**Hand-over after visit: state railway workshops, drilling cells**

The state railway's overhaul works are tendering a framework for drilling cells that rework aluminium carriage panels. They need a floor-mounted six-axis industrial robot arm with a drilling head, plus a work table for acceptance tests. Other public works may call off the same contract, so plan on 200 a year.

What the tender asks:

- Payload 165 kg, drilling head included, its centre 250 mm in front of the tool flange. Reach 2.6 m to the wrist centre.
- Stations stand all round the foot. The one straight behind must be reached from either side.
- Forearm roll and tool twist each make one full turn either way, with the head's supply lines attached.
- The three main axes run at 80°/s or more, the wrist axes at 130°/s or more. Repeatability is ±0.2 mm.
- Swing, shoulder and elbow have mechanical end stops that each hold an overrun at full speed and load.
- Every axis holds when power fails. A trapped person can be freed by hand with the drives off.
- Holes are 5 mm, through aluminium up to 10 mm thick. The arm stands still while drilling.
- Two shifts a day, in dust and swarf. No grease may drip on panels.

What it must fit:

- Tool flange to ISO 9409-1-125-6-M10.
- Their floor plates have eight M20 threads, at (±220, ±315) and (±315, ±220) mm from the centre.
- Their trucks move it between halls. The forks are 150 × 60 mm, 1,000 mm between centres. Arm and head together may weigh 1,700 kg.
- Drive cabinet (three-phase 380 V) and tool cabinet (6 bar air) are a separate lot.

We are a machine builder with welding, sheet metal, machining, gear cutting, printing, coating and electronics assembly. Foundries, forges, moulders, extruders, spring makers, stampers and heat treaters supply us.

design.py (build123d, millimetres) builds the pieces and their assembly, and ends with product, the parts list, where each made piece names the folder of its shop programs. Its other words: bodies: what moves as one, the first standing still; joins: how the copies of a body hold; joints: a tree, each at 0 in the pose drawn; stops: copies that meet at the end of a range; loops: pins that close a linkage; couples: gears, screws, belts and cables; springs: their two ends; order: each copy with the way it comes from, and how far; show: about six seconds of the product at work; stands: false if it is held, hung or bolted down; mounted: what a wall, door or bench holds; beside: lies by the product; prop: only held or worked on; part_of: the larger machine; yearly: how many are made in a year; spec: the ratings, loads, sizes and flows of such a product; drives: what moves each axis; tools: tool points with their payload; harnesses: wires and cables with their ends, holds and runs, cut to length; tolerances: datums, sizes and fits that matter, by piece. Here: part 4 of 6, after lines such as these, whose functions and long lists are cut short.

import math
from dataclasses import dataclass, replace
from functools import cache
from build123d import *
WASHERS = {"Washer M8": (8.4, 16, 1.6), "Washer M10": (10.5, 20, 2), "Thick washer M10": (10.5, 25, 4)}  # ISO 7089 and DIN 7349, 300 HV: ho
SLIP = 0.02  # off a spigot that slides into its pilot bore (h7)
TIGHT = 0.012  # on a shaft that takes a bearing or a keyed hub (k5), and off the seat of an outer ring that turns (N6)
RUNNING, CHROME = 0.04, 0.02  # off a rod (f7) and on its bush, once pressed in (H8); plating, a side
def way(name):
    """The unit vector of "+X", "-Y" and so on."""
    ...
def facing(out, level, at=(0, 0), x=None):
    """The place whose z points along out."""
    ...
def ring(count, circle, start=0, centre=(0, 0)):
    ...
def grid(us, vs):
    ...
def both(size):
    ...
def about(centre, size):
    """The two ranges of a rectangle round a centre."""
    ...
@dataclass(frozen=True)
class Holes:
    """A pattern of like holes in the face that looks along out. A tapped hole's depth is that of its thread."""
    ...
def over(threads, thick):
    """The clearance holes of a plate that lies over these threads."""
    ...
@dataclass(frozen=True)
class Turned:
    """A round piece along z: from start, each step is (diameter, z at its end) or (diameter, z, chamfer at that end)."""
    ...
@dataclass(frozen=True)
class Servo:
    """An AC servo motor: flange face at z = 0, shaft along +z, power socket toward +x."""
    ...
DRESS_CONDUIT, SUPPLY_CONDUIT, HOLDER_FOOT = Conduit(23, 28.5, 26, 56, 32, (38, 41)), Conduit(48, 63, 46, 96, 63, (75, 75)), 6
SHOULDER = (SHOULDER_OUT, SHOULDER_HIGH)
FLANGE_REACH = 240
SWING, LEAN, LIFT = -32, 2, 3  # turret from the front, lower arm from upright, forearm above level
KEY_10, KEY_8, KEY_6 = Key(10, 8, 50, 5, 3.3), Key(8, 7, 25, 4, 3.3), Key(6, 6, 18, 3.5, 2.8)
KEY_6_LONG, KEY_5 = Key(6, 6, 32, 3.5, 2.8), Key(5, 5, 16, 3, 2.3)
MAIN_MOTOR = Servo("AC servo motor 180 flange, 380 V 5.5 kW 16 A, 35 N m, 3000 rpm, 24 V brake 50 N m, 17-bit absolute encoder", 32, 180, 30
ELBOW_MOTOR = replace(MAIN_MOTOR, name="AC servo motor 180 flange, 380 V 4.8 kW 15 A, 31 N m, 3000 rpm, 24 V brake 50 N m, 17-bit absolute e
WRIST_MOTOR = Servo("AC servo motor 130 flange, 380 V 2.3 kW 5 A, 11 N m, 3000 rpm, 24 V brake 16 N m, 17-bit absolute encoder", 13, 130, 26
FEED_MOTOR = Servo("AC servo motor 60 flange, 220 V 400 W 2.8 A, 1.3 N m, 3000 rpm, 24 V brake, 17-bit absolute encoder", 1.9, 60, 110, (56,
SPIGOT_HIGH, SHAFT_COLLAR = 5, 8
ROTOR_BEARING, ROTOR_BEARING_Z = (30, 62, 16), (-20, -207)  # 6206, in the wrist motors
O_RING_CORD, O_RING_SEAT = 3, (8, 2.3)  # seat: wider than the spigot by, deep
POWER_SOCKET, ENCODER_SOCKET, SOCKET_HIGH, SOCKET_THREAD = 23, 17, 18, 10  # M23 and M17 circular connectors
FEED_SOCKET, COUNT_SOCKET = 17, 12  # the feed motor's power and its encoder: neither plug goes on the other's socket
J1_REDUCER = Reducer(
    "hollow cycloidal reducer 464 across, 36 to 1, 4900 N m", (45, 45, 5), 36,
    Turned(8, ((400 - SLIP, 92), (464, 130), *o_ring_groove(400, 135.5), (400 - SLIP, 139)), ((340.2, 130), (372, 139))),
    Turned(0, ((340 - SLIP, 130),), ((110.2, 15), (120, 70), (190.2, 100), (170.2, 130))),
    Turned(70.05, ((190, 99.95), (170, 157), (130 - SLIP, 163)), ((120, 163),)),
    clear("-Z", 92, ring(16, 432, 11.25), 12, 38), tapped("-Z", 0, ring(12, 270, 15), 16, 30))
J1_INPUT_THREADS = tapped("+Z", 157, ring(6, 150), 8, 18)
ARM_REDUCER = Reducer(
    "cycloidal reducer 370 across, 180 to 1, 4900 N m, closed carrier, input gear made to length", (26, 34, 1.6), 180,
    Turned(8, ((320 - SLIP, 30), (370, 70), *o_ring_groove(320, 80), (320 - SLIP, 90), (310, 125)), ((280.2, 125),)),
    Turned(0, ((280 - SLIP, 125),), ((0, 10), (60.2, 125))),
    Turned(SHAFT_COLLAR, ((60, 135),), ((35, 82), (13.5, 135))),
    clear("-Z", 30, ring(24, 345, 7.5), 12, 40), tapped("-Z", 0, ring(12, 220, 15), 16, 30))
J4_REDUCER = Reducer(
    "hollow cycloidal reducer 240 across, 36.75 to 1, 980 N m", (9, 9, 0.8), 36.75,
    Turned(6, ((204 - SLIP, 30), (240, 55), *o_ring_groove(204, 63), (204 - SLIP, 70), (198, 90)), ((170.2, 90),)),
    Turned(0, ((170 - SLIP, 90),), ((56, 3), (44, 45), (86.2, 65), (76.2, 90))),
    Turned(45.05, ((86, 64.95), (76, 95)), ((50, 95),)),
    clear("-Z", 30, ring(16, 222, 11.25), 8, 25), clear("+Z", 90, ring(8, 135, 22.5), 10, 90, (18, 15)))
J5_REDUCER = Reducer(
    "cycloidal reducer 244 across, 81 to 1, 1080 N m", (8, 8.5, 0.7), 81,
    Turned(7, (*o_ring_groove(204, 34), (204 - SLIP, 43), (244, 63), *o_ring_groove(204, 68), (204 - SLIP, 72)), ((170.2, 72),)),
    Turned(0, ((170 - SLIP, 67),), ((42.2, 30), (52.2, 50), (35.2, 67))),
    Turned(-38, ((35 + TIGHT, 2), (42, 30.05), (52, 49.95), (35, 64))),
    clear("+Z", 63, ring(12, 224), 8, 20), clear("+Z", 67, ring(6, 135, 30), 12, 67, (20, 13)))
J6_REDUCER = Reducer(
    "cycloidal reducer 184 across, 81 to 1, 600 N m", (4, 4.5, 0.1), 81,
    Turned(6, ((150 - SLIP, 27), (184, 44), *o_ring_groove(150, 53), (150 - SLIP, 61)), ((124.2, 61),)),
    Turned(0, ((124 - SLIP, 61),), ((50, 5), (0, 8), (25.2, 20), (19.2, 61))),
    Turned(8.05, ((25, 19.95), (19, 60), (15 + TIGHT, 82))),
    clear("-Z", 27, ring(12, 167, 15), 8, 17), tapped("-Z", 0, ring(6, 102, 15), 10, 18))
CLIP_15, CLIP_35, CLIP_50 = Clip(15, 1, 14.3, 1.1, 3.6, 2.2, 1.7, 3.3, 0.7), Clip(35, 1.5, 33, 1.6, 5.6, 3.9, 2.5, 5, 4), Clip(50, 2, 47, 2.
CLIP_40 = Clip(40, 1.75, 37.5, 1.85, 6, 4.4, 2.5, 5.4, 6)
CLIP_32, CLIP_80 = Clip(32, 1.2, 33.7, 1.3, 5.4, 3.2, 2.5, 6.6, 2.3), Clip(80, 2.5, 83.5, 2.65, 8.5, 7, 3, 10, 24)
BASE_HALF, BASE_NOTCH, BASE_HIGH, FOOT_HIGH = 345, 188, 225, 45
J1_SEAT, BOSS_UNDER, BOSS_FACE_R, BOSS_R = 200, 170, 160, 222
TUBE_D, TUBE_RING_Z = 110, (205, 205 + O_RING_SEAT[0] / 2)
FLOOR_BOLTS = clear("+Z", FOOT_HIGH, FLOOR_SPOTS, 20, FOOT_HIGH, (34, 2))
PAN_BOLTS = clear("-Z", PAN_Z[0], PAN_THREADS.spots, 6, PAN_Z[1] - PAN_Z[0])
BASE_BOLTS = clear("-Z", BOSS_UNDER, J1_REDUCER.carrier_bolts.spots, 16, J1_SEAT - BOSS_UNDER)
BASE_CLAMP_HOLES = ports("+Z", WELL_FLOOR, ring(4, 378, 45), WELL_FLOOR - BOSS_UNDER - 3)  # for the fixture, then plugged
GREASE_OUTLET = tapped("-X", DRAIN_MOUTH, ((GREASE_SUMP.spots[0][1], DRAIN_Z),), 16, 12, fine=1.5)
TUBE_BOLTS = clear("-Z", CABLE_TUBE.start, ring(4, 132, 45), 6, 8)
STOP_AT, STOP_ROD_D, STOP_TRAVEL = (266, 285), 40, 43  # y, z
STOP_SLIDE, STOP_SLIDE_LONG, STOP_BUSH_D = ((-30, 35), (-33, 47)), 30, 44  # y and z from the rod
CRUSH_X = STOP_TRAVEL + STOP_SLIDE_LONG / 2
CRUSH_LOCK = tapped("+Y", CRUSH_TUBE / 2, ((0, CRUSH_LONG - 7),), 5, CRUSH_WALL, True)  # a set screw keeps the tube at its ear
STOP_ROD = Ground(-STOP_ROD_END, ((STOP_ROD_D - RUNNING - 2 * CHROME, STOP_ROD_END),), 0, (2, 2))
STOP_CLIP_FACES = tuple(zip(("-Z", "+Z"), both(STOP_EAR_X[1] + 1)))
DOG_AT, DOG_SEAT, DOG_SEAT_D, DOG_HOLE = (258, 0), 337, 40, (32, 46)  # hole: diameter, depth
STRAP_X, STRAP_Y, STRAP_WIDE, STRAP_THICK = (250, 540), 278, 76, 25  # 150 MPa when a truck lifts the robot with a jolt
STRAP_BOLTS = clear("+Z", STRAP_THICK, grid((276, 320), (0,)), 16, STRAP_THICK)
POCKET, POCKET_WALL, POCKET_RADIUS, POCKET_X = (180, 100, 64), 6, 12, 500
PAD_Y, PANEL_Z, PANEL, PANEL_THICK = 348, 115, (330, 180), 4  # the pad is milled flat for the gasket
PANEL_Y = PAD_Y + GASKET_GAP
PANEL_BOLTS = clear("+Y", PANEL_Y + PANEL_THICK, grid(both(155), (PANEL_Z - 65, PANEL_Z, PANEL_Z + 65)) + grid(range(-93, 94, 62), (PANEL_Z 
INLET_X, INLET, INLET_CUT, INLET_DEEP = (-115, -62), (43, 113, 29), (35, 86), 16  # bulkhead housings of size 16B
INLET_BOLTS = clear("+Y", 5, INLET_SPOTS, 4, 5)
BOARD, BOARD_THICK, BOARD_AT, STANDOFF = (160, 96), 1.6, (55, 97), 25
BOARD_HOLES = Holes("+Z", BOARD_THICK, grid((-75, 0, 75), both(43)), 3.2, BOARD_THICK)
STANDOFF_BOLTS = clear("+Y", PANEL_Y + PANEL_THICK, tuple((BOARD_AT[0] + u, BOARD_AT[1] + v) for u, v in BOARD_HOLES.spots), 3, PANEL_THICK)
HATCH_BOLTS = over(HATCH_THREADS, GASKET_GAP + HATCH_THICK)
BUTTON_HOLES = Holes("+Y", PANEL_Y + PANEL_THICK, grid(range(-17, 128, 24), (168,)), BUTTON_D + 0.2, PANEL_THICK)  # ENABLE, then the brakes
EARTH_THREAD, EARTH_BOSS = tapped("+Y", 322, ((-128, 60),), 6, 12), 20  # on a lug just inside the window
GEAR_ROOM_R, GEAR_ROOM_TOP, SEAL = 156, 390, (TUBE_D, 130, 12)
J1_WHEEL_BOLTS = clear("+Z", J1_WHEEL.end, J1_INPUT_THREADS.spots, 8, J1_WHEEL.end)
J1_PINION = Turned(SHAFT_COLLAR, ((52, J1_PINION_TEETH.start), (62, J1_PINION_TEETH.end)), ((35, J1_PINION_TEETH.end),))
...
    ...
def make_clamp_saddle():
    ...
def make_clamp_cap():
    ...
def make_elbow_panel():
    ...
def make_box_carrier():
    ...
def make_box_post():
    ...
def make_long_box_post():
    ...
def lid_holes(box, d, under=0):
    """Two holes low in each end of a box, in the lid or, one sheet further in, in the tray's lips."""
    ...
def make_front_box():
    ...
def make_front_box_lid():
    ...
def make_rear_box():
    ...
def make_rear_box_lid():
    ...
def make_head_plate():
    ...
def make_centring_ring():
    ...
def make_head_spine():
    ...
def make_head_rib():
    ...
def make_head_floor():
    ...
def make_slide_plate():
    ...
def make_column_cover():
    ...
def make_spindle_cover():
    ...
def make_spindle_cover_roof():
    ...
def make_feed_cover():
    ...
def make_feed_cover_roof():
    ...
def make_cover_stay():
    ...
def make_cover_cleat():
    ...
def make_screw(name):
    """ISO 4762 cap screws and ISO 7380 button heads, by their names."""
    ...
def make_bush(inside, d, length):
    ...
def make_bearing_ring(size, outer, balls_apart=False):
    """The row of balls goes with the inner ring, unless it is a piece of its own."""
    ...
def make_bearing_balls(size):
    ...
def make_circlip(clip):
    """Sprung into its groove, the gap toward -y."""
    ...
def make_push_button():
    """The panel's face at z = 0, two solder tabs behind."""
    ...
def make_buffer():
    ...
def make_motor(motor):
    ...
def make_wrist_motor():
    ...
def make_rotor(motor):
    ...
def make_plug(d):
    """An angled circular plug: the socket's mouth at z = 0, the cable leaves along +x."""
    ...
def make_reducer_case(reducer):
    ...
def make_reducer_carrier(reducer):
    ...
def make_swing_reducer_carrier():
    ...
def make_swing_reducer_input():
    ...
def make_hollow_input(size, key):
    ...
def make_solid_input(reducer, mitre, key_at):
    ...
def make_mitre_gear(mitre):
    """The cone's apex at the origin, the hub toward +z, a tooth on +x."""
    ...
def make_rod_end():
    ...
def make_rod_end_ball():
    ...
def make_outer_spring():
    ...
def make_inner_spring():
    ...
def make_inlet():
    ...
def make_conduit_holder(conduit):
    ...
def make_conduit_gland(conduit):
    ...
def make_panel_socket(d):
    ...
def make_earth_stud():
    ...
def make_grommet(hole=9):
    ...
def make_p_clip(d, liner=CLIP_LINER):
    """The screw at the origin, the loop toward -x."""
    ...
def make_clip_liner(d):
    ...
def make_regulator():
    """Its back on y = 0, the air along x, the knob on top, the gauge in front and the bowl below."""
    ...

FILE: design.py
def make_air_dryer():
    with BuildPart() as dryer:
        block(*about(DRYER_AT, DRYER), (DRYER_THREADS.level, DRYER_THREADS.level + DRYER[2]), 6)
        drill(DRYER_THREADS)
    return dryer.part


def make_air_valve():
    ys, zs = about(VALVE_AT, VALVE)
    with BuildPart() as valve:
        block((CHIN_FACE, CHIN_FACE + VALVE[2]), ys, (zs[0], VALVE_AT[1] + 8), 2)
        block((CHIN_FACE + 1, CHIN_FACE + VALVE[2] + 11), (ys[0] + 3, ys[1] - 3), (VALVE_AT[1] + 4, zs[1]), 3)  # coil and plug
        drill(over(VALVE_THREADS, VALVE[2]))
    return valve.part


def make_feed_rail():
    (low, top), ys, axis = FEED_Z, (FEED_Y - FEED_WIDE / 2, FEED_Y + FEED_WIDE / 2), (FEED_SCREW_X, FEED_Y)
    with BuildPart() as rail:
        block((SPINE_X[1], FEED_SCREW_X), ys, FEED_Z)
        block((FEED_BOLTS.level, FEED_SCREW_X), (ys[0] + 14, ys[1] - 14), (low + 12, top - 55), mode=Mode.SUBTRACT)
        block((SPINE_X[1], SLIDE_X[0] - 3), ys, (low, low + 12))
        block((SPINE_X[1], FEED_SCREW_X + 31), (FEED_Y - 32, FEED_Y + 32), (top - 55, top))
        bore(16.1, "Z", (low + 3, top), axis)
        bore(36, "Z", (top - 42, top), axis)
        bore(FEED_MOTOR.spigot, "Z", (top - 6, top), axis)
        drill(FEED_BOLTS, FEED_MOTOR_THREADS)
    return rail.part


def make_feed_carriage():
    zs = (CARRIAGE_Z - 40, CARRIAGE_Z + 40)
    with BuildPart() as carriage:
        block((FEED_BOLTS.level + 8, SLIDE_X[0]), (FEED_Y - 35.95, FEED_Y + 35.95), zs)
        block((FEED_SCREW_X + 0.05, SLIDE_X[0]), (FEED_Y - 44, FEED_Y + 44), zs)
        bore(16.1, "Z", zs, (FEED_SCREW_X, FEED_Y))
        drill(CARRIAGE_THREADS, CARRIAGE_DOWELS)
    return carriage.part

def make_feed_screw():
    """From the motor's flange downward, with the coupling."""
    long = FEED_Z[1] - FEED_Z[0] - 3.1
    with BuildPart() as screw:
        turn(Turned(SHAFT_COLLAR, ((32, 41.9), (16, long)), ((FEED_MOTOR.shaft[0], 32), (0, long))))
        keyway(FEED_MOTOR.key, FEED_MOTOR.shaft[0], (SHAFT_COLLAR, 32))
    return screw.part


def make_spindle():
    low, top = SPINDLE_Z
    with BuildPart() as spindle:
        prism(oblong(*about(SPINDLE_AT, (SPINDLE_SQUARE, SPINDLE_SQUARE)), 6), "Z", SPINDLE_Z)
        spin([(0, low), (55, low), (55, low - 62, 3), (32, low - 62), (32, low - 86, 2), (0, low - 86)], "Z", SPINDLE_AT)
        prism(oblong(*about(SPINDLE_AT, (SPINDLE_SQUARE - 2, SPINDLE_SQUARE - 2)), 6), "Z", (top, top + FAN_COWL))
        prism(oblong(*about(SPINDLE_AT, (SPINDLE_SQUARE - 6, SPINDLE_SQUARE - 6)), 4), "Z", (top, top + FAN_COWL - 2), Mode.SUBTRACT)
        drill(SPINDLE_DUCTS, Holes("+Z", top + FAN_COWL, ring(8, 40, 0, SPINDLE_AT) + ring(14, 68, 0, SPINDLE_AT), 11, 2))
        bore(20.2, "Z", (top - 20, top), SPINDLE_AT)
        with Locations(SPINDLE_SOCKET):
            boss(POWER_SOCKET, "Z", (-SOCKET_HIGH - 1, 0))
        spin([(0, top - 20), (35.1, top - 20), (35.1, low + 20), (18.1, low + 20), (18.1, CHUCK_Z[1]), (0, CHUCK_Z[1])], "Z", SPINDLE_AT, Mode.SUBTRACT)
        drill(SPINDLE_THREADS)
    return spindle.part


def make_spindle_rotor():
    low, top = SPINDLE_Z
    with BuildPart() as rotor:
        turn(Turned(CHUCK_Z[1] - 16, ((CHUCK_THREAD.d, CHUCK_Z[1]), (36, low + 20.1), (70, top - 20.1), (20, top + 6), (FAN_D, top + 8))))
        with BuildSketch(Plane.XY.offset(top + 8)):  # the fan's vanes
            with PolarLocations(0.35 * FAN_D, 9):
                Rectangle(0.28 * FAN_D, 2)
        extrude(amount=FAN_COWL - 13)
    return rotor.part


def make_chuck():
    low, top = CHUCK_Z
    with BuildPart() as chuck:
        spin([(0, top), (22, top), (22, top - 14), (19, top - 14), (19, top - 18), (25, top - 18), (25, low + 36), (23, low + 34), (19, low + 8, 3), (8, low + 8), (5, low), (0, low)])
        drill(CHUCK_THREAD)
        bore(DRILL_D, "Z", (low, low + DRILL_GRIP))
    return chuck.part


def make_drill():
    with BuildPart() as bit:
        spin([(0, DRILL_TIP), (DRILL_D / 2, DRILL_TIP + 0.3 * DRILL_D), (DRILL_D / 2, CHUCK_Z[0] + DRILL_GRIP), (0, CHUCK_Z[0] + DRILL_GRIP)])
        for x in both(DRILL_D / 2):  # flutes
            flute = Face(Wire.make_circle(0.35 * DRILL_D, Plane((x, 0, DRILL_TIP - 1))))
            add(Solid.extrude_linear_with_rotation(flute, (0, 0, DRILL_TIP - 1), (0, 0, 50), 500), mode=Mode.SUBTRACT)
    return bit.part


def make_work_table():
    inner = [(a + TABLE_TUBE, b - TABLE_TUBE) for a, b in (TABLE_X, TABLE_Y)]
    under = TABLE_HIGH - TABLE_TOP
    with BuildPart() as table:
        prism(oblong(TABLE_X, TABLE_Y, 6), "Z", (0, TABLE_HIGH))
        block(*inner, (0, under), mode=Mode.SUBTRACT)
        for span in ((0, TABLE_RAIL), (TABLE_RAIL + TABLE_TUBE, under - TABLE_TUBE)):
            block(inner[0], TABLE_Y, span, mode=Mode.SUBTRACT)
            block(TABLE_X, inner[1], span, mode=Mode.SUBTRACT)
        prism(oblong(TABLE_X, TABLE_Y) - oblong(*[(a + TABLE_SEAM, b - TABLE_SEAM) for a, b in (TABLE_X, TABLE_Y)]), "Z", (under - TABLE_SEAM, under), Mode.SUBTRACT)  # between plate and frame
        block(*TABLE_WINDOW, (under, TABLE_HIGH), mode=Mode.SUBTRACT)
        drill(TABLE_THREADS)
    return table.part


def make_test_sheet():
    with BuildPart() as sheet:
        block(SHEET_X, TABLE_Y, (TABLE_HIGH, TABLE_HIGH + SHEET_THICK))
        drilled = grid([DRILL_SPOT[0] + SHEET_PITCH[0] * k for k in range(5)], (DRILL_SPOT[1], DRILL_SPOT[1] + SHEET_PITCH[1]))
        drill(SHEET_BOLTS, replace(SHEET_BOLTS, spots=drilled, d=DRILL_D + 0.1))
    return sheet.part


# ================================================================ places


def point(frame, x=0, y=0, z=0):
    return [round(v, 3) for v in (frame * Pos(x, y, z)).position]


def toward(frame, name="+Z"):
    """A direction of a frame, by its name or as a vector, in the product's frame."""
    step = way(name) if isinstance(name, str) else Vector(name).normalized()
    return [round(v, 6) for v in (frame * Pos(step)).position - frame.position]


def meshing(bearing, turned_to, teeth, other_teeth):
    """How a gear is turned that lies at this bearing from its mate."""
    return Rot(0, 0, bearing + 180 + ((bearing - turned_to) * teeth + 180) / other_teeth)


def seats(frame, *patterns):
    """Where the heads of the screws in these holes bear."""
    return [frame * place for holes in patterns for place in holes.places(-holes.seat[1])]


def clip_on(thread, legs):
    """The place of a P-clip on its thread, with the way that its legs point."""
    return facing(thread.out, thread.level, thread.spots[0], legs)


FORKS = [Rot(0, 0, turn_by) * Pos(0, y, FOOT_HIGH) for turn_by in (0, 180) for y in both(STRAP_Y)]
INLETS = [Pos(x, PANEL_Y + PANEL_THICK, PANEL_Z) for x in INLET_X]
BOARD_PLACE = facing("+Y", PANEL_Y - STANDOFF - BOARD_THICK, BOARD_AT)
BUTTONS = BUTTON_HOLES.places()
STOP = facing("+X", 0, STOP_AT)
CRUSH_TUBES = [STOP * Rot(0, turn_by, 0) * Pos(0, 0, CRUSH_X) for turn_by in (180, 0)]
J1 = Pos(0, 0, J1_SEAT)
J1_INPUT = TURRET * J1 * Rot(0, 0, 90)
J1_WHEEL_PLACE = J1_INPUT * Pos(0, 0, J1_INPUT_THREADS.level)
J2_CARRIER, J2_CASE = ARM * facing("+Y", J2_FACE), TURRET * facing("+Y", J2_FACE, SHOULDER)
J3_CARRIER, J3_CASE = ARM * facing("+Y", *ARM_HUBS[1]), ELBOW * facing("+Y", J3_FACE)
J4 = FOREARM * facing("-X", J4_FACE)
BUFFERS = [ARM * seat for seat in ARM_BUFFERS] + [ELBOW * seat for seat in ELBOW_BUFFERS]
J5_CARRIER, J5_CASE, J5_INPUT = WRIST * facing("-Y", J5_FACE), HAND * facing("-Y", J5_FACE), WRIST * facing("-Y", J5_FACE, x="-X")
J6_CARRIER, J6_CASE = HEAD * facing("+Z", J6_FACE), HAND * facing("+Z", J6_FACE)
ROUND_COVER_PLACE = J5_CASE * Pos(0, 0, J5_REDUCER.case_bolts.level)
FLANGE = HEAD * facing("-Z", J6_FACE)
SHAFT = FOREARM * facing("+X", 0)
CROSS_1, CARTRIDGE_PLACE = WRIST * facing("+Y", 0), HAND * facing("+Y", 0, CROSS_AT)
CROSS_2 = CARTRIDGE_PLACE * Rot(0, 0, -LIFT)
IDLER_PLACE = HAND * facing("+Y", 0, IDLER_AT) * meshing(90, -LIFT, SPUR_TEETH.count, SPUR_TEETH.count)
J6_MITRE = HAND * facing("-Z", CROSS_AT[1]) * Rot(0, 0, LIFT + 180 / SMALL_MITRE.count)
J6_INPUT = J6_MITRE * facing("-Z", CROSS_AT[1] - J6_FACE)
J5_KEY_AT, J6_KEY_AT = -16, 72
MITRES = {"J5 shaft": (LARGE_MITRE, WRIST * facing("-X", 0)), "J5 input": (LARGE_MITRE, WRIST * facing("-Y", 0, x="-X")), "J6 shaft": (SMALL_MITRE, WRIST * facing("-X", 0)),
          "cross shaft 1": (SMALL_MITRE, CROSS_1), "cross shaft 2": (SMALL_MITRE, CROSS_2), "J6 input": (SMALL_MITRE, J6_MITRE)}
BEHIND = {body: place * Pos(0, 0, mitre.back) for body, (mitre, place) in MITRES.items()}
SHORT_RINGS = [CROSS_1 * Pos(0, 0, SIDE_Y[1]), CROSS_2 * Pos(0, 0, SIDE_Y[1]), BEHIND["J6 shaft"], BEHIND["J6 input"], SHAFT * Pos(0, 0, WHEELS["J6"].end)]
IDLER_WASHER_PLACE = IDLER_PLACE * facing("-Z", IDLER_FACE)
ROD, LID = BALANCER * Pos(0, 0, ROD_OUT), BALANCER * facing("-Z", SHELL_Z[0])
SPRING_SEATS = {name: BALANCER * facing("-Z", HEAD_SEAT + sunk) for name, sunk in SPRING_SUNK.items()}
ROD_EYE = BALANCER * Pos(0, 0, CRANK_NOW.length)
CRANK_PIN_PLACE = ARM * facing("+Y", 2 * BALANCER_Y - CRANK_Y[0], CRANK)
CRANK_WASHER = ARM * facing("+Y", CRANK_Y[1], CRANK)
TRUNNION_PINS = [TURRET * facing(out, y, TRUNNION) for out, y in EAR_FACES]
TRUNNION_BOSSES = [BALANCER * facing(out, 0) for out, _ in EAR_FACES]
STAYS = [HEAD * Pos(STAY_X, y, 0) * Rot(0, 0, turn_by) for y, turn_by in zip(STAY_WALLS, (0, 180))]
CLEATS = [HEAD * Pos(CLEAT_X, UPPER_BOX[1][0] + COVER_SHEET, UPPER_BOX[2][0]), HEAD * Pos(UPPER_BOX[0][1] - COVER_SHEET, CLEAT_Y, UPPER_BOX[2][0]) * Rot(0, 0, 90)]
SPINDLE_AXIS = HEAD * Pos(*SPINDLE_AT, 0)
TIE_LINKS = {"riser": (TURRET, "turret"), "web": (TURRET, "turret"), "motors": (FOREARM, "forearm"), "head": (HEAD, "head"),
             "J2 leads": (TURRET, "turret"), "J3 leads": (ELBOW, "forearm")}
TIE_PLACES = {name: frame * facing(*TIES[name]) for name, (frame, _) in TIE_LINKS.items()}
BRIDGES = [ARM * facing("-Y", threads.level, at, x) for threads, (_, at), x in zip(BRIDGE_THREADS, ARM_HUBS, ("+Z", "-Z"))]
ARM_HOLDERS = [ARM * facing("-Y", y, at) * Rot(0, 0, heading) for y, at, heading in (*((HOLDER_Y, *holder) for holder in HOLDERS), (HUB_HOLDER_THREADS.level, *HUB_HOLDER))]
DRESS_HOLDERS = [FOREARM * facing(out, level, at) * Rot(0, 0, heading) for out, level, at, heading in (*BOX_HOLDERS, ("-Y", CARRIER_EAR[0], *CARRIER_HOLDER))]
SOCKETS = {name: FOREARM * facing("-Z", REAR_BOX[2][0], (x, SOCKET_Y)) for name, (_, x) in BOX_SOCKETS.items()}
EARTH_STUDS = [FOREARM * facing(*at) for at in BOX_EARTHS]
P_CLIPS = {  # size, place, body
    **{name: (d, TIE_PLACES[name] * clip_on(TIE_THREAD, "-Z"), TIE_LINKS[name][1]) for name, d in (("riser", 32), ("web", 26), ("head", 12))},
    "base": (32, clip_on(FIN_CLIP, "-Z"), "base"),
    "motors": (26, TIE_PLACES["motors"] * clip_on(replace(TIE_THREAD, out="+X", level=TIE_SHEET), "-Z") * Rot(0, 0, 40), "forearm"),
    "J2 leads": (15, TIE_PLACES["J2 leads"] * clip_on(LEAD_THREAD, "+Y"), "turret"), "J3 leads": (15, TIE_PLACES["J3 leads"] * clip_on(LEAD_THREAD, "-Z"), "forearm"),
    "shoulder": (26, TURRET * clip_on(SHOULDER_RIG_CLIPS[0], "+Y"), "turret"), "drop": (SUPPLY_CONDUIT.outside, TURRET * clip_on(SHOULDER_RIG_CLIPS[1], "-Y"), "turret"),
    "arm foot": (26, BRIDGES[0] * clip_on(BRIDGE_CLIP, "+Y"), "lower arm"), "arm head": (26, BRIDGES[1] * clip_on(BRIDGE_CLIP, "-Y"), "lower arm"),
    "elbow": (26, ELBOW * clip_on(ELBOW_RIG_CLIP, "+Y"), "forearm"), "bar": (20, ELBOW * clip_on(LEAD_BAR_CLIP, "+X"), "forearm"),
}
SCREEN_CLAMP_PLACE = clip_on(FIN_CLAMP, "-Z")
GLANDS = [FOREARM * facing(*BOX_GLAND), HEAD * facing("+Z", LOWER_BOX[2][1], HEAD_GLAND)]
REGULATOR_PLACES = [FOREARM * Pos(x, FRONT_BOX[1], z) for x, z in REGULATORS]


@dataclass(frozen=True)
class Drive:
    """A motor in its place: the names of its copies, the link that carries it, how its rotor is turned, and the ways its two leads leave."""

    motor: Servo
    case: str
    rotor: str
    link: str
    place: Location
    shaft: Location
    leads: tuple
    bearings: tuple = ()

    @property
    def plugs(self):
        return [self.place * Plane(socket.position, x_dir=way(lead), z_dir=toward(socket)).location for (_, socket), lead in zip(self.motor.sockets, self.leads)]


def wrist_drive(axis, number, socket, leads):
    seat = (MOTOR_PLATE_X[0], MOTOR_SPOTS[axis])
    shaft = FOREARM * facing("+X", *seat) * meshing(MOTOR_ANGLES[axis], 0, WHEEL_TEETH[axis].count, PINION_TEETH[axis].count)
    bearings = tuple(f"Wrist motor bearing-{2 * number - k}" for k in (1, 0))
    return Drive(WRIST_MOTOR, f"Wrist motor-{number}", f"Wrist motor rotor-{number}", "forearm", FOREARM * facing("+X", *seat, socket), shaft, leads, bearings)


J1_SEATED, J2_SEATED, J3_SEATED = TURRET * facing("-Z", J1_PAD_TOP, J1_MOTOR_AT, "-Y"), TURRET * facing("-Y", J2_PAD, SHOULDER, "-Z"), ELBOW * facing("-Y", J3_PAD, x="-Z")
FEED_SEATED = HEAD * facing("-Z", FEED_Z[1], (FEED_SCREW_X, FEED_Y))
DRIVES = {
    "J1": Drive(MAIN_MOTOR, "Main motor-1", "Main motor rotor-1", "turret", J1_SEATED, J1_SEATED * Rot(0, 0, 180), ("+Z", "+X")),
    "J2": Drive(MAIN_MOTOR, "Main motor-2", "Main motor rotor-2", "turret", J2_SEATED, J2_SEATED, ("-Y", "+X")),
    "J3": Drive(ELBOW_MOTOR, "Elbow motor-1", "Elbow motor rotor-1", "forearm", J3_SEATED, J3_SEATED, ("-Y", "+X")),
    "J4": wrist_drive("J4", 1, "-Z", ("-Z", "-X")),
    "J5": wrist_drive("J5", 2, "+Z", ("+Y", "-X")),
    "J6": wrist_drive("J6", 3, "+Y", ("+Z", "+X")),
    "feed": Drive(FEED_MOTOR, "Feed motor-1", "Feed motor rotor-1", "head", FEED_SEATED, FEED_SEATED, ("+Y", "+Y")),
}
SPINDLE_PLUG = HEAD * SPINDLE_SOCKET * Rot(0, 0, 90)
BOX_PLUGS = [SOCKETS[name] * Pos(0, 0, SOCKET_MOUTH[d]) * Rot(0, 0, -70) for name, (d, _) in BOX_SOCKETS.items()]
PLUGS = {  # size, places
    "Power plug": (POWER_SOCKET, [d.plugs[0] for d in list(DRIVES.values())[:6]] + [SPINDLE_PLUG, BOX_PLUGS[0]]),
    "Signal plug": (ENCODER_SOCKET, [d.plugs[1] for d in list(DRIVES.values())[:6]]),
    "Feed power plug": (FEED_SOCKET, [DRIVES["feed"].plugs[0], BOX_PLUGS[1]]),
    "Feed signal plug": (COUNT_SOCKET, [DRIVES["feed"].plugs[1], BOX_PLUGS[2]]),
}
PINION_WASHERS = {axis: DRIVES[axis].shaft * Pos(0, 0, blank.end) for axis, blank in {"J1": J1_PINION, **PINIONS}.items()}


def motor_seats(axis):
    return seats(DRIVES[axis].place, DRIVES[axis].motor.bolts)


def motor_key(axis):
    motor = DRIVES[axis].motor
    return [DRIVES[axis].shaft * key_place(motor.key, motor.shaft[0], motor.key_at)]


def shaft_key(axis, end):
    return [SHAFT * key_place(SHAFT_KEYS[axis][0], SHAFTS[axis].d, SHAFT_KEYS[axis][1][end])]


def on_washers(use, screw, washer, body, spots):
    """The two sets of a joint whose screws bear on aluminium."""
    return {f"{use} washers": (washer, body, spots), use: (screw, body, [place * Pos(0, 0, WASHERS[washer][2]) for place in spots])}


def case_seals(reducer, body, place):
    return f"O-ring {reducer.body - 5:.0f}", body, [place * Pos(0, 0, z) for z in reducer.grooves]


# Sets of small standard parts: what they are for, piece, body, places.
# Cap screws are of class 12.9. All screws and the balancer's rod end go in with thread locker and the plugs with thread sealant
# On aluminium, the screws of main joints have washers; those without, on covers and in the head's frame, are tightened as class 4.8
# The flat joints of grease cavities that have no O-ring (J1 seat, motor plate, wrist adapter, J5 carrier, trunnion, gear cover) get anaerobic flange sealant
SETS = {
    "floor": ("Anchor screw", "base", seats(WORLD, FLOOR_BOLTS)),
    "forks": ("Screw M16x50", "base", [p for fork in FORKS for p in seats(fork, STRAP_BOLTS)]),
    "J1 carrier": ("Screw M16x55", "base", seats(WORLD, BASE_BOLTS)),
    "cable tube": ("Screw M6x20", "base", seats(WORLD, TUBE_BOLTS)),
    "base pan": ("Button screw M6x12", "base", seats(WORLD, PAN_BOLTS)),
    "earth": ("Screw M6x10", "base", seats(WORLD, EARTH_THREAD)),
    "connector plate": ("Screw M6x14", "base", seats(WORLD, PANEL_BOLTS)),
    "inlets": ("Screw M4x10", "base", [p for inlet in INLETS for p in seats(inlet, INLET_BOLTS)]),
    "standoffs": ("Standoff", "base", STANDOFF_BOLTS.places(-PANEL_THICK - STANDOFF)),
    "standoff screws": ("Screw M3x8", "base", seats(WORLD, STANDOFF_BOLTS)),
    "board": ("Screw M3x8", "base", seats(BOARD_PLACE, replace(BOARD_HOLES, out="-Z", level=0))),
    "hatch": ("Screw M4x8", "base", seats(WORLD, HATCH_BOLTS)),
    "button nuts": ("Push button nut", "base", [place * facing("-Z", -PANEL_THICK) for place in BUTTONS]),
    "base plugs": ("Grease plug", "base", seats(WORLD, BASE_CLAMP_HOLES)),
    "grease outlet": ("Drain plug", "base", seats(WORLD, GREASE_OUTLET)),
    "crush tubes": ("Set screw M5x6", "base", [place * facing("+Y", STOP_ROD.outside[0][0] / 2 + 6, CRUSH_LOCK.spots[0]) for place in CRUSH_TUBES]),
    "stop clips": (CLIP_40.piece, "base", [STOP * facing(*face) for face in STOP_CLIP_FACES]),
    "J1 case": ("Screw M12x60", "turret", seats(TURRET * J1, J1_REDUCER.case_bolts)),
    "J1 wheel": ("Screw M8x35", "J1 input", seats(J1_WHEEL_PLACE, J1_WHEEL_BOLTS)),
    "J1 pinion": ("Screw M12x60", "J1 rotor", [PINION_WASHERS["J1"] * Pos(0, 0, LARGE_WASHER.end)]),
    "J2 case": ("Screw M12x60", "turret", seats(J2_CASE, ARM_REDUCER.case_bolts)),
    "J2 carrier": ("Screw M16x55", "lower arm", seats(ARM, ARM_BOLTS[0])),
    "J3 case": ("Screw M12x60", "forearm", seats(J3_CASE, ARM_REDUCER.case_bolts)),
    "J3 carrier": ("Screw M16x55", "lower arm", seats(ARM, ARM_BOLTS[1])),
    **{f"{axis} pinion": (f"Screw M12x{long}", f"{axis} rotor", [DRIVES[axis].shaft * Pos(0, 0, ARM_INPUTS[axis].end)]) for axis, long in (("J2", 120), ("J3", 80))},
    **{f"{axis} pinion": (f"Screw M8x{long}", f"{axis} rotor", [PINION_WASHERS[axis] * Pos(0, 0, SMALL_WASHER.end)]) for axis, long in (("J4", 60), ("J5", 25), ("J6", 20))},
    **{f"{axis} motor": ({12: "Screw M12x35", 8: "Screw M8x25", 4: "Screw M4x16"}[d.motor.screw], d.link, motor_seats(axis)) for axis, d in DRIVES.items()},
    **{f"{axis} motor key": (f"Key {d.motor.key.width}x{d.motor.key.length}", f"{axis} rotor", motor_key(axis)) for axis, d in DRIVES.items()},
    **{f"{axis} motor seal": (f"O-ring {d.motor.spigot:.0f}", d.link, [d.place * Pos(0, 0, O_RING_SEAT[1] / 2)]) for axis, d in list(DRIVES.items())[:6]},
    "J1 seal": case_seals(J1_REDUCER, "turret", J1), "J2 seal": case_seals(ARM_REDUCER, "turret", J2_CASE), "J3 seal": case_seals(ARM_REDUCER, "forearm", J3_CASE),
    "J4 seal": case_seals(J4_REDUCER, "forearm", J4), "J5 seal": case_seals(J5_REDUCER, "hand", J5_CASE), "J6 seal": case_seals(J6_REDUCER, "hand", J6_CASE),
    "tube seal": (f"O-ring {TUBE_D - 5}", "base", [Pos(0, 0, sum(TUBE_RING_Z) / 2)]),
    "root seal": (f"O-ring {ROOT_PILOT - 5}", "forearm", [FOREARM * facing("-X", sum(ROOT_RING_X) / 2)]),
    "turret ports": ("Grease plug", "turret", seats(TURRET, J1_PORTS, J2_PORTS)),
    "elbow ports": ("Grease plug", "forearm", seats(ELBOW, J3_PORTS, CASE_PORTS, CASE_FILLER, CASE_DRAIN)),
    "elbow front": ("Screw M8x16", "forearm", seats(ELBOW, CHIN_DRAIN, CASE_LUG_THREAD)),
    "wrist port": ("Grease plug", "hand", seats(ROUND_COVER_PLACE, ROUND_COVER_PORT)),
    "bell ports": ("Grease plug", "forearm", seats(FOREARM, *BELL_PORTS)),
    "body ports": ("Grease plug", "wrist", seats(WRIST, *BODY_PORTS)),
    "hand ports": ("Grease plug", "hand", seats(HAND, *COVER_PORTS, *DRUM_PORTS)),
    "jack plugs": ("Grease plug", "balancer", seats(LID, LID_JACKS)),
    "piston lock": ("Set screw M8x12", "balancer rod", [ROD * facing("+X", PULL_ROD.outside[1][0] / 2 + 12, PISTON_LOCK.spots[0])]),
    "trunnions": ("Screw M8x25", "turret", [p for pin in TRUNNION_PINS for p in seats(pin, TRUNNION_BOLTS)]),

    "balancer lid": ("Button screw M8x20", "balancer", [p for turn_by in LID_TURNS for p in seats(BALANCER * turn_by, SHELL_BOLT)]),
    "crank pin": ("Screw M12x30", "lower arm", [CRANK_WASHER * Pos(0, 0, LARGE_WASHER.end)]),
    **on_washers("forearm root", "Screw M10x40", "Thick washer M10", "forearm", seats(FOREARM, ROOT_BOLTS)),
    **on_washers("motor plate", "Screw M8x35", "Washer M8", "forearm", seats(FOREARM, MOTOR_PLATE_BOLTS)),
    "motor plate dowels": ("Dowel 8x20", "forearm", [ELBOW * p for p in CASE_DOWELS.places(-10)]),
    **{f"{axis} {end} key": (f"Key {key.width}x{key.length}", f"{axis} shaft", shaft_key(axis, k)) for axis, (key, _) in SHAFT_KEYS.items() for k, end in enumerate(("rear", "front"))},
    **{f"{body} {end} key": ("Key 5x16", body, [place * key_place(KEY_5, SMALL_MITRE.bore, z)])
       for body, place in (("cross shaft 1", CROSS_1), ("cross shaft 2", CROSS_2)) for end, z in zip(("mitre", "spur"), CROSS_KEYS)},
    "J5 input key": ("Key 6x18", "J5 input", [J5_INPUT * key_place(KEY_6, LARGE_MITRE.bore, J5_KEY_AT)]),
    "J6 input key": ("Key 5x16", "J6 input", [J6_INPUT * key_place(KEY_5, SMALL_MITRE.bore, J6_KEY_AT)]),
    **{f"{body} set screw": ("Set screw M{}x{}".format(*mitre.screw), body, [place * facing("+Y", (mitre.bore + TIGHT) / 2 + mitre.screw[1], mitre.thread.spots[0])]) for body, (mitre, place) in MITRES.items()},
    **{f"{axis} {name} clip": (clip.piece, f"{axis} shaft", [SHAFT * facing(*face)]) for axis, (clip, faces) in SHAFT_CLIPS.items() for name, face in faces.items()},
    **{f"spur {n} clip": (CLIP_15.piece, f"cross shaft {n}", [place * Pos(0, 0, SPUR.end)]) for n, place in ((1, CROSS_1), (2, CROSS_2))},
    "nose clip": (CLIP_80.piece, "forearm", [SHAFT * facing("-Z", NOSE_BEARING_X[0])]),
    "idler clip": (CLIP_32.piece, "idler", [IDLER_WASHER_PLACE]),
    "idler": ("Button screw M6x12", "hand", [IDLER_WASHER_PLACE * Pos(0, 0, IDLER_WASHER[2])]),
    "J4 case": ("Screw M8x40", "forearm", seats(J4, J4_REDUCER.case_bolts)),
    "J4 carrier": ("Screw M10x90", "wrist", seats(J4, J4_REDUCER.carrier_bolts)),
    "wrist dowels": ("Dowel 8x20", "wrist", [SHAFT * p for p in ADAPTER_DOWELS.places(-10)]),
    "wrist body": ("Screw M10x30", "wrist", seats(WRIST, BODY_BOLTS)),
    "wrist trunnion": ("Screw M6x35", "wrist", seats(CROSS_1, WRIST_TRUNNION_BOLTS)),
    "J5 carrier": ("Screw M12x70", "wrist", seats(J5_CARRIER, J5_REDUCER.carrier_bolts)),
    **on_washers("round cover", "Screw M8x50", "Washer M8", "hand", seats(ROUND_COVER_PLACE, ROUND_COVER_BOLTS)),
    "cartridge": ("Screw M5x12", "hand", seats(CARTRIDGE_PLACE, CARTRIDGE_BOLTS)),
    "cover dowels": ("Dowel 6x16", "hand", [HAND * p for p in SIDE_DOWELS.places(-8)]),
    "gear cover": ("Screw M6x30", "hand", seats(HAND, COVER_BOLTS)),
    "J6 case": ("Screw M8x30", "hand", seats(J6_CASE, J6_REDUCER.case_bolts)),
    "tool flange": ("Screw M10x20", "head", seats(FLANGE, FLANGE_BOLTS)),
    "head dowel": ("Dowel 10x20", "head", [FLANGE * p for p in FLANGE_DOWEL.places(-9)]),
    **on_washers("head", "Screw M10x35", "Washer M10", "head", seats(HEAD, HEAD_FLANGE_BOLTS)),
    "head plate": ("Screw M8x35", "head", seats(HEAD, HEAD_TOP_BOLTS)),
    "spine dowels": ("Dowel 8x20", "head", [HEAD * p for p in SPINE_DOWELS.places(-10)]),
    "rail dowels": ("Dowel 6x16", "head", [HEAD * p for p in RAIL_DOWELS.places(-10)]),
    "slide dowels": ("Dowel 6x16", "slide", [HEAD * p for p in CARRIAGE_DOWELS.places(-8)]),
    "spine": ("Screw M8x35", "head", seats(HEAD, SPINE_BOLTS)),
    "head floor": ("Screw M8x25", "head", seats(HEAD, HEAD_FLOOR_BOLTS)),
    "feed rail": ("Screw M6x20", "head", seats(HEAD, FEED_BOLTS)),
    "slide plate": ("Screw M6x20", "slide", seats(HEAD, SLIDE_BOLTS)),
    "spindle": ("Screw M8x25", "slide", seats(HEAD, SPINDLE_BOLTS)),
    "stays": ("Screw M6x14", "head", [p for stay in STAYS for p in seats(stay, STAY_FOOT_BOLTS)]),
    "column cover": ("Button screw M5x10", "head", seats(HEAD, *WHITE_BOLTS)),
    "spindle cover": ("Button screw M5x10", "head", seats(HEAD, *LOWER_COVER_BOLTS)),
    "feed cover": ("Button screw M5x10", "head", seats(HEAD, *UPPER_COVER_BOLTS)),
    "elbow panel": ("Screw M6x12", "forearm", seats(ELBOW, CHIN_BOLTS)),
    "valve": ("Screw M4x35", "forearm", seats(ELBOW, over(VALVE_THREADS, VALVE[2]))),
    **on_washers("clamp", "Screw M8x30", "Washer M8", "forearm", seats(FOREARM, CLAMP_BOLTS)),
    "front box": ("Screw M8x20", "forearm", seats(FOREARM, FRONT_BOX_BOLTS)),
    **{use: (f"Screw M8x{post.end + 15}", "forearm", seats(FOREARM, holes)) for use, post, holes in zip(("rear box", "rear box front"), POSTS, REAR_BOX_BOLTS)},
    "front lid": ("Tapping screw", "forearm", seats(FOREARM, *lid_holes(FRONT_BOX, 0))),
    "rear lid": ("Tapping screw", "forearm", seats(FOREARM, *lid_holes(REAR_BOX, 0))),
    "regulators": ("Button screw M5x10", "forearm", seats(FOREARM, REGULATOR_BOLTS)),
    "dryer": ("Screw M5x16", "forearm", seats(FOREARM, DRYER_BOLTS)),
    "box earth nuts": ("Nut M6", "forearm", [stud * Pos(0, 0, EARTH_STUD.outside[0][1]) for stud in EARTH_STUDS]),
    "head earth": ("Screw M6x10", "head", seats(HEAD, HEAD_EARTH)),
    **{f"{name} tie": ("Screw M6x12", body, seats(TIE_PLACES[name], TIE_BOLTS)) for name, (_, body) in TIE_LINKS.items()},
    **{f"{name} P-clip": ("Screw M6x10", body, [place * Pos(0, 0, CLIP_LEGS)]) for name, (_, place, body) in P_CLIPS.items()},
    "screen clamp": ("Screw M6x10", "base", [SCREEN_CLAMP_PLACE * Pos(0, 0, CLIP_LEGS)]),
    "lead bar": ("Screw M6x12", "forearm", seats(ELBOW, over(LEAD_BAR_THREADS, TIE_SHEET))),
    "shoulder outrigger": ("Screw M8x20", "turret", seats(TURRET, over(SHOULDER_RIG_THREADS, OUTRIGGER_SHEET))),
    "elbow outrigger": ("Screw M8x16", "forearm", seats(ELBOW, over(ELBOW_RIG_THREADS, OUTRIGGER_SHEET))),
    "bridges": ("Screw M8x20", "lower arm", [p for bridge in BRIDGES for p in seats(bridge, BRIDGE_BOLTS)]),
    "arm holders": ("Screw M6x14", "lower arm", [p for holder in ARM_HOLDERS for p in seats(holder, SUPPLY_CONDUIT.bolts)]),
    "hub plate": ("Screw M8x20", "lower arm", seats(ARM, over(HUB_PLATE_THREADS, HUB_PLATE_THICK))),
    "lid holders": ("Screw M6x14", "forearm", [p for holder in DRESS_HOLDERS[:2] for p in seats(holder, DRESS_CONDUIT.bolts)]),
    "ear holder": ("Screw M6x14", "forearm", seats(DRESS_HOLDERS[2], DRESS_CONDUIT.bolts)),
    "lid holder nuts": ("Nut M6", "forearm", [p for holder in DRESS_HOLDERS[:2] for p in seats(holder, replace(DRESS_CONDUIT.bolts, out="-Z", level=-BOX_SHEET))]),
    "box gland nut": ("Large gland nut", "forearm", [GLANDS[0] * facing("-Z", -BOX_SHEET)]),
    **{f"{name} socket nut": ("Socket nut" if d == POWER_SOCKET else "Small socket nut", "forearm", [SOCKETS[name] * facing("-Z", -BOX_SHEET)]) for name, (d, _) in BOX_SOCKETS.items()},
    "head gland nut": ("Gland nut", "head", [GLANDS[1] * facing("-Z", -COVER_SHEET)]),
    "test sheet": ("Sheet screw", "base", seats(WORLD, SHEET_BOLTS)),
}

# Ball bearings: size, place, then the copy and the body that carry the inner ring, and those of the outer ring.
BEARINGS = {
    "roll tube": ("6010", SHAFT * Pos(0, 0, NOSE_BEARING_X[0]), "Roll tube-1", "J4 shaft", "Forearm-1", "forearm"),
    "bend rear": ("6007", SHAFT * Pos(0, 0, WHEELS["J4"].start), "Bend tube-1", "J5 shaft", "Roll wheel-1", "J4 shaft"),
    "bend middle": ("6007", SHAFT * Pos(0, 0, J4_FACE), "Bend tube-1", "J5 shaft", "Wrist adapter-1", "wrist"),
    "bend front": ("6007", SHAFT * Pos(0, 0, ADAPTER.inside[2][1]), "Bend tube-1", "J5 shaft", "Wrist adapter-1", "wrist"),
    "twist front": ("6902", SHAFT * facing("-Z", SHAFTS["J5"].end), "Twist shaft-1", "J6 shaft", "Bend tube-1", "J5 shaft"),
    "twist middle": ("6802", SHAFT * Pos(0, 0, TWIST_MIDDLE), "Twist shaft-1", "J6 shaft", "Bend tube-1", "J5 shaft"),
    "twist rear": ("6802", SHAFT * Pos(0, 0, SHAFTS["J5"].start), "Twist shaft-1", "J6 shaft", "Bend tube-1", "J5 shaft"),
    "trunnion": ("61820", CROSS_1 * facing("-Z", SIDE_Y[1]), "Wrist trunnion-1", "wrist", "Tilting housing-1", "hand"),
    "cross 1 inner": ("6002", CROSS_1 * Pos(0, 0, CARTRIDGE.start), "Cross shaft-1", "cross shaft 1", "Wrist trunnion-1", "wrist"),
    "cross 1 outer": ("6002", CROSS_1 * facing("-Z", SIDE_Y[1]), "Cross shaft-1", "cross shaft 1", "Wrist trunnion-1", "wrist"),
    "cross 2 inner": ("6002", CROSS_2 * Pos(0, 0, CARTRIDGE.start), "Cross shaft-2", "cross shaft 2", "Bearing cartridge-1", "hand"),
    "cross 2 outer": ("6002", CROSS_2 * facing("-Z", SIDE_Y[1]), "Cross shaft-2", "cross shaft 2", "Bearing cartridge-1", "hand"),
    "idler": ("6002", IDLER_PLACE * Pos(0, 0, IDLER_FACE), "Gear cover-1", "hand", "Wrist idler-1", "idler"),
}


def places(piece):
    return [place for name, _, spots in SETS.values() if name == piece for place in spots]


def bearing_places(size):
    return [place for name, place, *_ in BEARINGS.values() if name == size]


def copies(use):
    """The names of the copies in a set."""
    piece, _, spots = SETS[use]
    before = sum(len(SETS[other][2]) for other in list(SETS)[: list(SETS).index(use)] if SETS[other][0] == piece)
    return [f"{piece}-{before + k + 1}" for k in range(len(spots))]


def rings(use):
    """The names of a bearing's parts, from the inner ring and the outer ring on."""
    size = BEARINGS[use][0]
    number = [other for other in BEARINGS if BEARINGS[other][0] == size].index(use) + 1
    return [f"Bearing {size} {part}-{number}" for part in ("inner", "outer", "balls")[: 2 + (size == "6802")]]


def clip_places(size):
    return [place for d, place, _ in P_CLIPS.values() if d == size]


def p_clip(name):
    """The names of a P-clip's band and liner."""
    size = P_CLIPS[name][0]
    number = [other for other in P_CLIPS if P_CLIPS[other][0] == size].index(name) + 1
    return [f"P-clip {size}-{number}", f"P-clip {size} liner-{number}"]


def each(piece, *numbers):
    return [f"{piece}-{n}" for n in numbers]


if __name__ == "__main__":
    assembly = Compound(children=[
        WORLD * make_base(),  # Base-1
        *[fork * make_fork_strap() for fork in FORKS],  # Fork strap
        *[fork * Pos(POCKET_X, 0, STRAP_THICK + POCKET[1] / 2) * make_fork_pocket() for fork in FORKS],  # Fork pocket
        WORLD * make_cable_tube(),  # Cable tube-1
        WORLD * make_connector_plate(),  # Connector plate-1
        WORLD * make_harness_fin(),  # Harness fin-1
        SCREEN_CLAMP_PLACE * make_p_clip(SCREEN_CLAMP, 0),  # Screen clamp-1
        WORLD * make_base_pan(),  # Base pan-1
        WORLD * make_battery_hatch(),  # Battery hatch-1
        WORLD * make_plate_gasket(),  # Plate gasket-1
        WORLD * make_hatch_gasket(),  # Hatch gasket-1
        *[place * make_push_button() for place in BUTTONS],  # Push button
        STOP * make_stop_rod(),  # Stop rod-1
        STOP * make_stop_slide(),  # Stop slide-1
        STOP * Pos(0, 0, -STOP_SLIDE_LONG / 2) * make_bush(STOP_ROD_D + RUNNING, STOP_BUSH_D, STOP_SLIDE_LONG),  # Stop bush-1
        *[place * make_crush_tube() for place in CRUSH_TUBES],  # Crush tube
        TURRET * Pos(*DOG_AT, DOG_SEAT) * make_stop_dog(),  # Stop dog-1
        BOARD_PLACE * make_base_board(),  # Base board-1
        INLETS[0] * make_inlet(),  # Power inlet-1
        INLETS[1] * make_inlet(),  # Signal inlet-1
        J1 * make_swing_reducer_carrier(),  # Swing reducer carrier-1
        TURRET * J1 * make_reducer_case(J1_REDUCER),  # Swing reducer case-1
        J1_INPUT * make_swing_reducer_input(),  # Swing reducer input-1
        J1_WHEEL_PLACE * make_swing_wheel(),  # Swing wheel-1
        DRIVES["J1"].shaft * make_swing_pinion(),  # Swing pinion-1
        TURRET * make_turret(),  # Turret-1
        TURRET * Pos(0, 0, GEAR_ROOM_TOP) * make_bush(*SEAL),  # Tube seal-1
        *[DRIVES[axis].place * make_motor(MAIN_MOTOR) for axis in ("J1", "J2")],  # Main motor
        *[DRIVES[axis].shaft * make_rotor(MAIN_MOTOR) for axis in ("J1", "J2")],  # Main motor rotor
        *[place * make_reducer_case(ARM_REDUCER) for place in (J2_CASE, J3_CASE)],  # Arm reducer case
        *[place * make_reducer_carrier(ARM_REDUCER) for place in (J2_CARRIER, J3_CARRIER)],  # Arm reducer carrier
        DRIVES["J2"].shaft * make_hollow_input(ARM_INPUTS["J2"], KEY_10),  # Arm reducer long input-1
        DRIVES["J3"].shaft * make_hollow_input(ARM_INPUTS["J3"], KEY_10),  # Arm reducer input-1
        ARM * make_lower_arm(),  # Lower arm-1
        *[place * make_buffer() for place in BUFFERS],  # Buffer
        BALANCER * make_balancer_shell(),  # Balancer shell-1
        BALANCER * make_balancer_head(),  # Balancer head-1
        LID * make_balancer_lid(),  # Balancer lid-1
        BALANCER * make_guide_tube(),  # Guide tube-1
        BALANCER * Pos(0, 0, HEAD_SEAT + 3) * make_bush(ROD_D + RUNNING, 65, 40),  # Rod bush-1
        *[place * make_trunnion_boss() for place in TRUNNION_BOSSES],  # Trunnion boss
        *[place * Pos(0, 0, SHELL_FLAT + 3) * make_bush(PIN_D + RUNNING, TRUNNION_BORE, 30) for place in TRUNNION_BOSSES],  # Trunnion bush
        *[place * make_trunnion_pin() for place in TRUNNION_PINS],  # Trunnion pin
        ROD * make_balancer_piston(),  # Balancer piston-1
        ROD * Pos(0, 0, PISTON.start) * make_bush(GUIDE_D + RUNNING, 44, 20),  # Piston bush-1
        ROD * make_balancer_rod(),  # Balancer rod-1
        SPRING_SEATS["Outer spring"] * make_outer_spring(),  # Outer spring-1
        SPRING_SEATS["Inner spring"] * make_inner_spring(),  # Inner spring-1
        ROD_EYE * make_rod_end(),  # Rod end-1
        ROD_EYE * make_rod_end_ball(),  # Rod end ball-1
        CRANK_PIN_PLACE * make_crank_pin(),  # Crank pin-1
        *[place * make_large_washer() for place in (PINION_WASHERS["J1"], CRANK_WASHER)],  # Large washer
        ELBOW * make_elbow_housing(),  # Elbow housing-1
        DRIVES["J3"].place * make_motor(ELBOW_MOTOR),  # Elbow motor-1
        DRIVES["J3"].shaft * make_rotor(ELBOW_MOTOR),  # Elbow motor rotor-1
        FOREARM * make_motor_plate(),  # Motor plate-1
        *[DRIVES[axis].place * make_wrist_motor() for axis in PINIONS],  # Wrist motor
        *[DRIVES[axis].place * Pos(0, 0, z) * make_bush(ROTOR_BEARING[0] + SLIP, *ROTOR_BEARING[1:]) for axis in PINIONS for z in ROTOR_BEARING_Z],  # Wrist motor bearing
        *[DRIVES[axis].shaft * make_rotor(WRIST_MOTOR) for axis in PINIONS],  # Wrist motor rotor
        *[PINION_WASHERS[axis] * make_small_washer() for axis in PINIONS],  # Small washer
        DRIVES["J4"].shaft * make_roll_pinion(),  # Roll pinion-1
        DRIVES["J5"].shaft * make_bend_pinion(),  # Bend pinion-1
        DRIVES["J6"].shaft * make_twist_pinion(),  # Twist pinion-1
        SHAFT * make_roll_wheel(),  # Roll wheel-1
        SHAFT * make_bend_wheel(),  # Bend wheel-1
        SHAFT * make_twist_wheel(),  # Twist wheel-1
        SHAFT * make_roll_tube(),  # Roll tube-1
        SHAFT * make_bend_tube(),  # Bend tube-1
        SHAFT * make_twist_shaft(),  # Twist shaft-1
        FOREARM * make_forearm(),  # Forearm-1
        FOREARM * make_forearm_sleeve(),  # Forearm sleeve-1
        SHAFT * facing("-Z", BULKHEAD_X[1]) * make_bush(*ROLL_SEAL),  # Roll seal-1
        J4 * make_reducer_case(J4_REDUCER),  # Roll reducer case-1
        J4 * make_reducer_carrier(J4_REDUCER),  # Roll reducer carrier-1
        J4 * make_hollow_input(J4_REDUCER.input, KEY_8),  # Roll reducer input-1
        SHAFT * make_wrist_adapter(),  # Wrist adapter-1
        WRIST * make_wrist_body(),  # Wrist body-1
        *[place * make_mitre_gear(LARGE_MITRE) for mitre, place in MITRES.values() if mitre == LARGE_MITRE],  # Large mitre gear
        *[place * make_mitre_gear(SMALL_MITRE) for mitre, place in MITRES.values() if mitre == SMALL_MITRE],  # Small mitre gear
        *[BEHIND[body] * make_large_thrust_ring() for body in ("J5 shaft", "J5 input")],  # Large thrust ring
        *[BEHIND[body] * make_long_thrust_ring() for body in ("cross shaft 1", "cross shaft 2")],  # Long thrust ring
        *[place * make_short_thrust_ring() for place in SHORT_RINGS],  # Short thrust ring
        SHAFT * make_shaft_steady(),  # Shaft steady-1
        J5_CARRIER * make_reducer_carrier(J5_REDUCER),  # Bend reducer carrier-1
        J5_CASE * make_reducer_case(J5_REDUCER),  # Bend reducer case-1
        J5_INPUT * make_solid_input(J5_REDUCER, LARGE_MITRE, J5_KEY_AT),  # Bend reducer input-1
        ROUND_COVER_PLACE * make_round_cover(),  # Round cover-1
        HAND * make_tilting_housing(),  # Tilting housing-1

        HAND * facing("+Y", BEND_SEAL_Y) * make_bush(*BEND_SEAL),  # Bend seal-1
        CROSS_1 * make_wrist_trunnion(),  # Wrist trunnion-1
        CARTRIDGE_PLACE * make_bearing_cartridge(),  # Bearing cartridge-1
        *[place * make_cross_shaft() for place in (CROSS_1, CROSS_2)],  # Cross shaft
        *[place * make_wrist_spur() for place in (CROSS_1, CROSS_2)],  # Wrist spur
        IDLER_PLACE * make_wrist_idler(),  # Wrist idler-1
        IDLER_WASHER_PLACE * make_bush(*IDLER_WASHER),  # Idler washer-1
        HAND * make_gear_cover(),  # Gear cover-1
        J6_CASE * make_reducer_case(J6_REDUCER),  # Twist reducer case-1
        J6_CARRIER * make_reducer_carrier(J6_REDUCER),  # Twist reducer carrier-1
        J6_INPUT * make_solid_input(J6_REDUCER, SMALL_MITRE, J6_KEY_AT),  # Twist reducer input-1
        FLANGE * make_tool_flange(),  # Tool flange-1
        ELBOW * make_elbow_panel(),  # Elbow panel-1
        ELBOW * make_air_valve(),  # Air valve-1
        FOREARM * make_clamp_saddle(),  # Clamp saddle-1
        FOREARM * make_clamp_cap(),  # Clamp cap-1
        FOREARM * make_box_carrier(),  # Box carrier-1
        FOREARM * make_front_box(),  # Front box-1
        FOREARM * make_front_box_lid(),  # Front box lid-1
        FOREARM * make_air_dryer(),  # Air dryer-1
        *[place * make_regulator() for place in REGULATOR_PLACES],  # Regulator
        *[FOREARM * facing(*at) * make_grommet() for at in BOX_GROMMETS],  # Grommet
        *[place * make_box_post() for place in seats(ELBOW, POST_THREADS[0])],  # Box post
        *[place * make_long_box_post() for place in seats(ELBOW, POST_THREADS[1])],  # Long box post
        FOREARM * make_rear_box(),  # Rear box-1
        FOREARM * make_rear_box_lid(),  # Rear box lid-1
        SOCKETS["spindle"] * make_panel_socket(POWER_SOCKET),  # Panel socket-1
        SOCKETS["feed"] * make_panel_socket(FEED_SOCKET),  # Small panel socket-1
        SOCKETS["count"] * make_panel_socket(COUNT_SOCKET),  # Encoder panel socket-1
        *[place * make_earth_stud() for place in EARTH_STUDS],  # Earth stud
        *[FOREARM * facing(*at) * make_grommet(0) for at in BLIND_GROMMETS],  # Blind grommet
        *[place * make_tie_bracket() for name, place in TIE_PLACES.items() if "leads" not in name],  # Tie bracket
        *[place * make_lead_bracket() for name, place in TIE_PLACES.items() if "leads" in name],  # Lead bracket
        ELBOW * make_lead_bar(),  # Lead bar-1
        *[place * make_p_clip(12) for place in clip_places(12)],  # P-clip 12
        *[place * make_clip_liner(12) for place in clip_places(12)],  # P-clip 12 liner
        *[place * make_p_clip(15) for place in clip_places(15)],  # P-clip 15
        *[place * make_clip_liner(15) for place in clip_places(15)],  # P-clip 15 liner
        *[place * make_p_clip(20) for place in clip_places(20)],  # P-clip 20
        *[place * make_clip_liner(20) for place in clip_places(20)],  # P-clip 20 liner
        *[place * make_p_clip(26) for place in clip_places(26)],  # P-clip 26
        *[place * make_clip_liner(26) for place in clip_places(26)],  # P-clip 26 liner
        *[place * make_p_clip(32) for place in clip_places(32)],  # P-clip 32
        *[place * make_clip_liner(32) for place in clip_places(32)],  # P-clip 32 liner
        *[place * make_p_clip(63) for place in clip_places(63)],  # P-clip 63
        *[place * make_clip_liner(63) for place in clip_places(63)],  # P-clip 63 liner
        *[place * make_harness_bridge() for place in BRIDGES],  # Harness bridge
        TURRET * make_shoulder_outrigger(),  # Shoulder outrigger-1
        ELBOW * make_elbow_outrigger(),  # Elbow outrigger-1
        ARM * make_hub_plate(),  # Hub plate-1
        *[place * make_conduit_holder(SUPPLY_CONDUIT) for place in ARM_HOLDERS],  # Large conduit holder
        *[place * make_conduit_holder(DRESS_CONDUIT) for place in DRESS_HOLDERS],  # Conduit holder
        GLANDS[0] * make_conduit_gland(SUPPLY_CONDUIT),  # Large conduit gland-1
        GLANDS[1] * make_conduit_gland(DRESS_CONDUIT),  # Conduit gland-1
        *[place * make_plug(POWER_SOCKET) for place in PLUGS["Power plug"][1]],  # Power plug
        *[place * make_plug(ENCODER_SOCKET) for place in PLUGS["Signal plug"][1]],  # Signal plug
        *[place * make_plug(FEED_SOCKET) for place in PLUGS["Feed power plug"][1]],  # Feed power plug
        *[place * make_plug(COUNT_SOCKET) for place in PLUGS["Feed signal plug"][1]],  # Feed signal plug
        HEAD * make_head_plate(),  # Head plate-1
        HEAD * Pos(0, 0, -FLANGE_REACH) * make_centring_ring(),  # Centring ring-1
        HEAD * make_head_spine(),  # Head spine-1
        *[HEAD * Pos(0, y, 0) * make_head_rib() for y in both(RIB_Y)],  # Head rib
        HEAD * make_head_floor(),  # Head floor-1
        HEAD * make_feed_rail(),  # Feed rail-1
        HEAD * make_feed_carriage(),  # Feed carriage-1
        FEED_SEATED * make_feed_screw(),  # Feed screw-1
        FEED_SEATED * make_motor(FEED_MOTOR),  # Feed motor-1
        FEED_SEATED * make_rotor(FEED_MOTOR),  # Feed motor rotor-1
        HEAD * make_slide_plate(),  # Slide plate-1
        HEAD * make_spindle(),  # Spindle-1
        SPINDLE_AXIS * make_spindle_rotor(),  # Spindle rotor-1
        SPINDLE_AXIS * make_chuck(),  # Chuck-1
        SPINDLE_AXIS * make_drill(),  # Drill-1
        HEAD * make_column_cover(),  # Column cover-1
        HEAD * make_spindle_cover(),  # Spindle cover-1
        HEAD * make_spindle_cover_roof(),  # Spindle cover roof-1
        HEAD * make_feed_cover(),  # Feed cover-1
        HEAD * make_feed_cover_roof(),  # Feed cover roof-1
        *[place * make_cover_stay() for place in STAYS],  # Cover stay
        *[place * make_cover_cleat() for place in CLEATS],  # Cover cleat
        WORLD * make_work_table(),  # Work table-1
        WORLD * make_test_sheet(),  # Test sheet-1
        *[place * make_bearing_balls("6802") for place in bearing_places("6802")],  # Bearing 6802 balls
        *[place * make_bearing_ring("6002", outer=False) for place in bearing_places("6002")],  # Bearing 6002 inner
        *[place * make_bearing_ring("6002", outer=True) for place in bearing_places("6002")],  # Bearing 6002 outer
        *[place * make_bearing_ring("6802", outer=False, balls_apart=True) for place in bearing_places("6802")],  # Bearing 6802 inner
        *[place * make_bearing_ring("6802", outer=True) for place in bearing_places("6802")],  # Bearing 6802 outer
        *[place * make_bearing_ring("6902", outer=False) for place in bearing_places("6902")],  # Bearing 6902 inner
        *[place * make_bearing_ring("6902", outer=True) for place in bearing_places("6902")],  # Bearing 6902 outer
        *[place * make_bearing_ring("6007", outer=False) for place in bearing_places("6007")],  # Bearing 6007 inner
        *[place * make_bearing_ring("6007", outer=True) for place in bearing_places("6007")],  # Bearing 6007 outer
        *[place * make_bearing_ring("6010", outer=False) for place in bearing_places("6010")],  # Bearing 6010 inner
        *[place * make_bearing_ring("6010", outer=True) for place in bearing_places("6010")],  # Bearing 6010 outer
        *[place * make_bearing_ring("61820", outer=False) for place in bearing_places("61820")],  # Bearing 61820 inner
        *[place * make_bearing_ring("61820", outer=True) for place in bearing_places("61820")],  # Bearing 61820 outer
        *[place * make_screw(f"ISO4762 M20x{FOOT_HIGH - FLOOR_BOLTS.seat[1]}") for place in places("Anchor screw")],  # Anchor screw
        *[place * make_circlip(CLIP_32) for place in places("Bore circlip 32")],  # Bore circlip 32
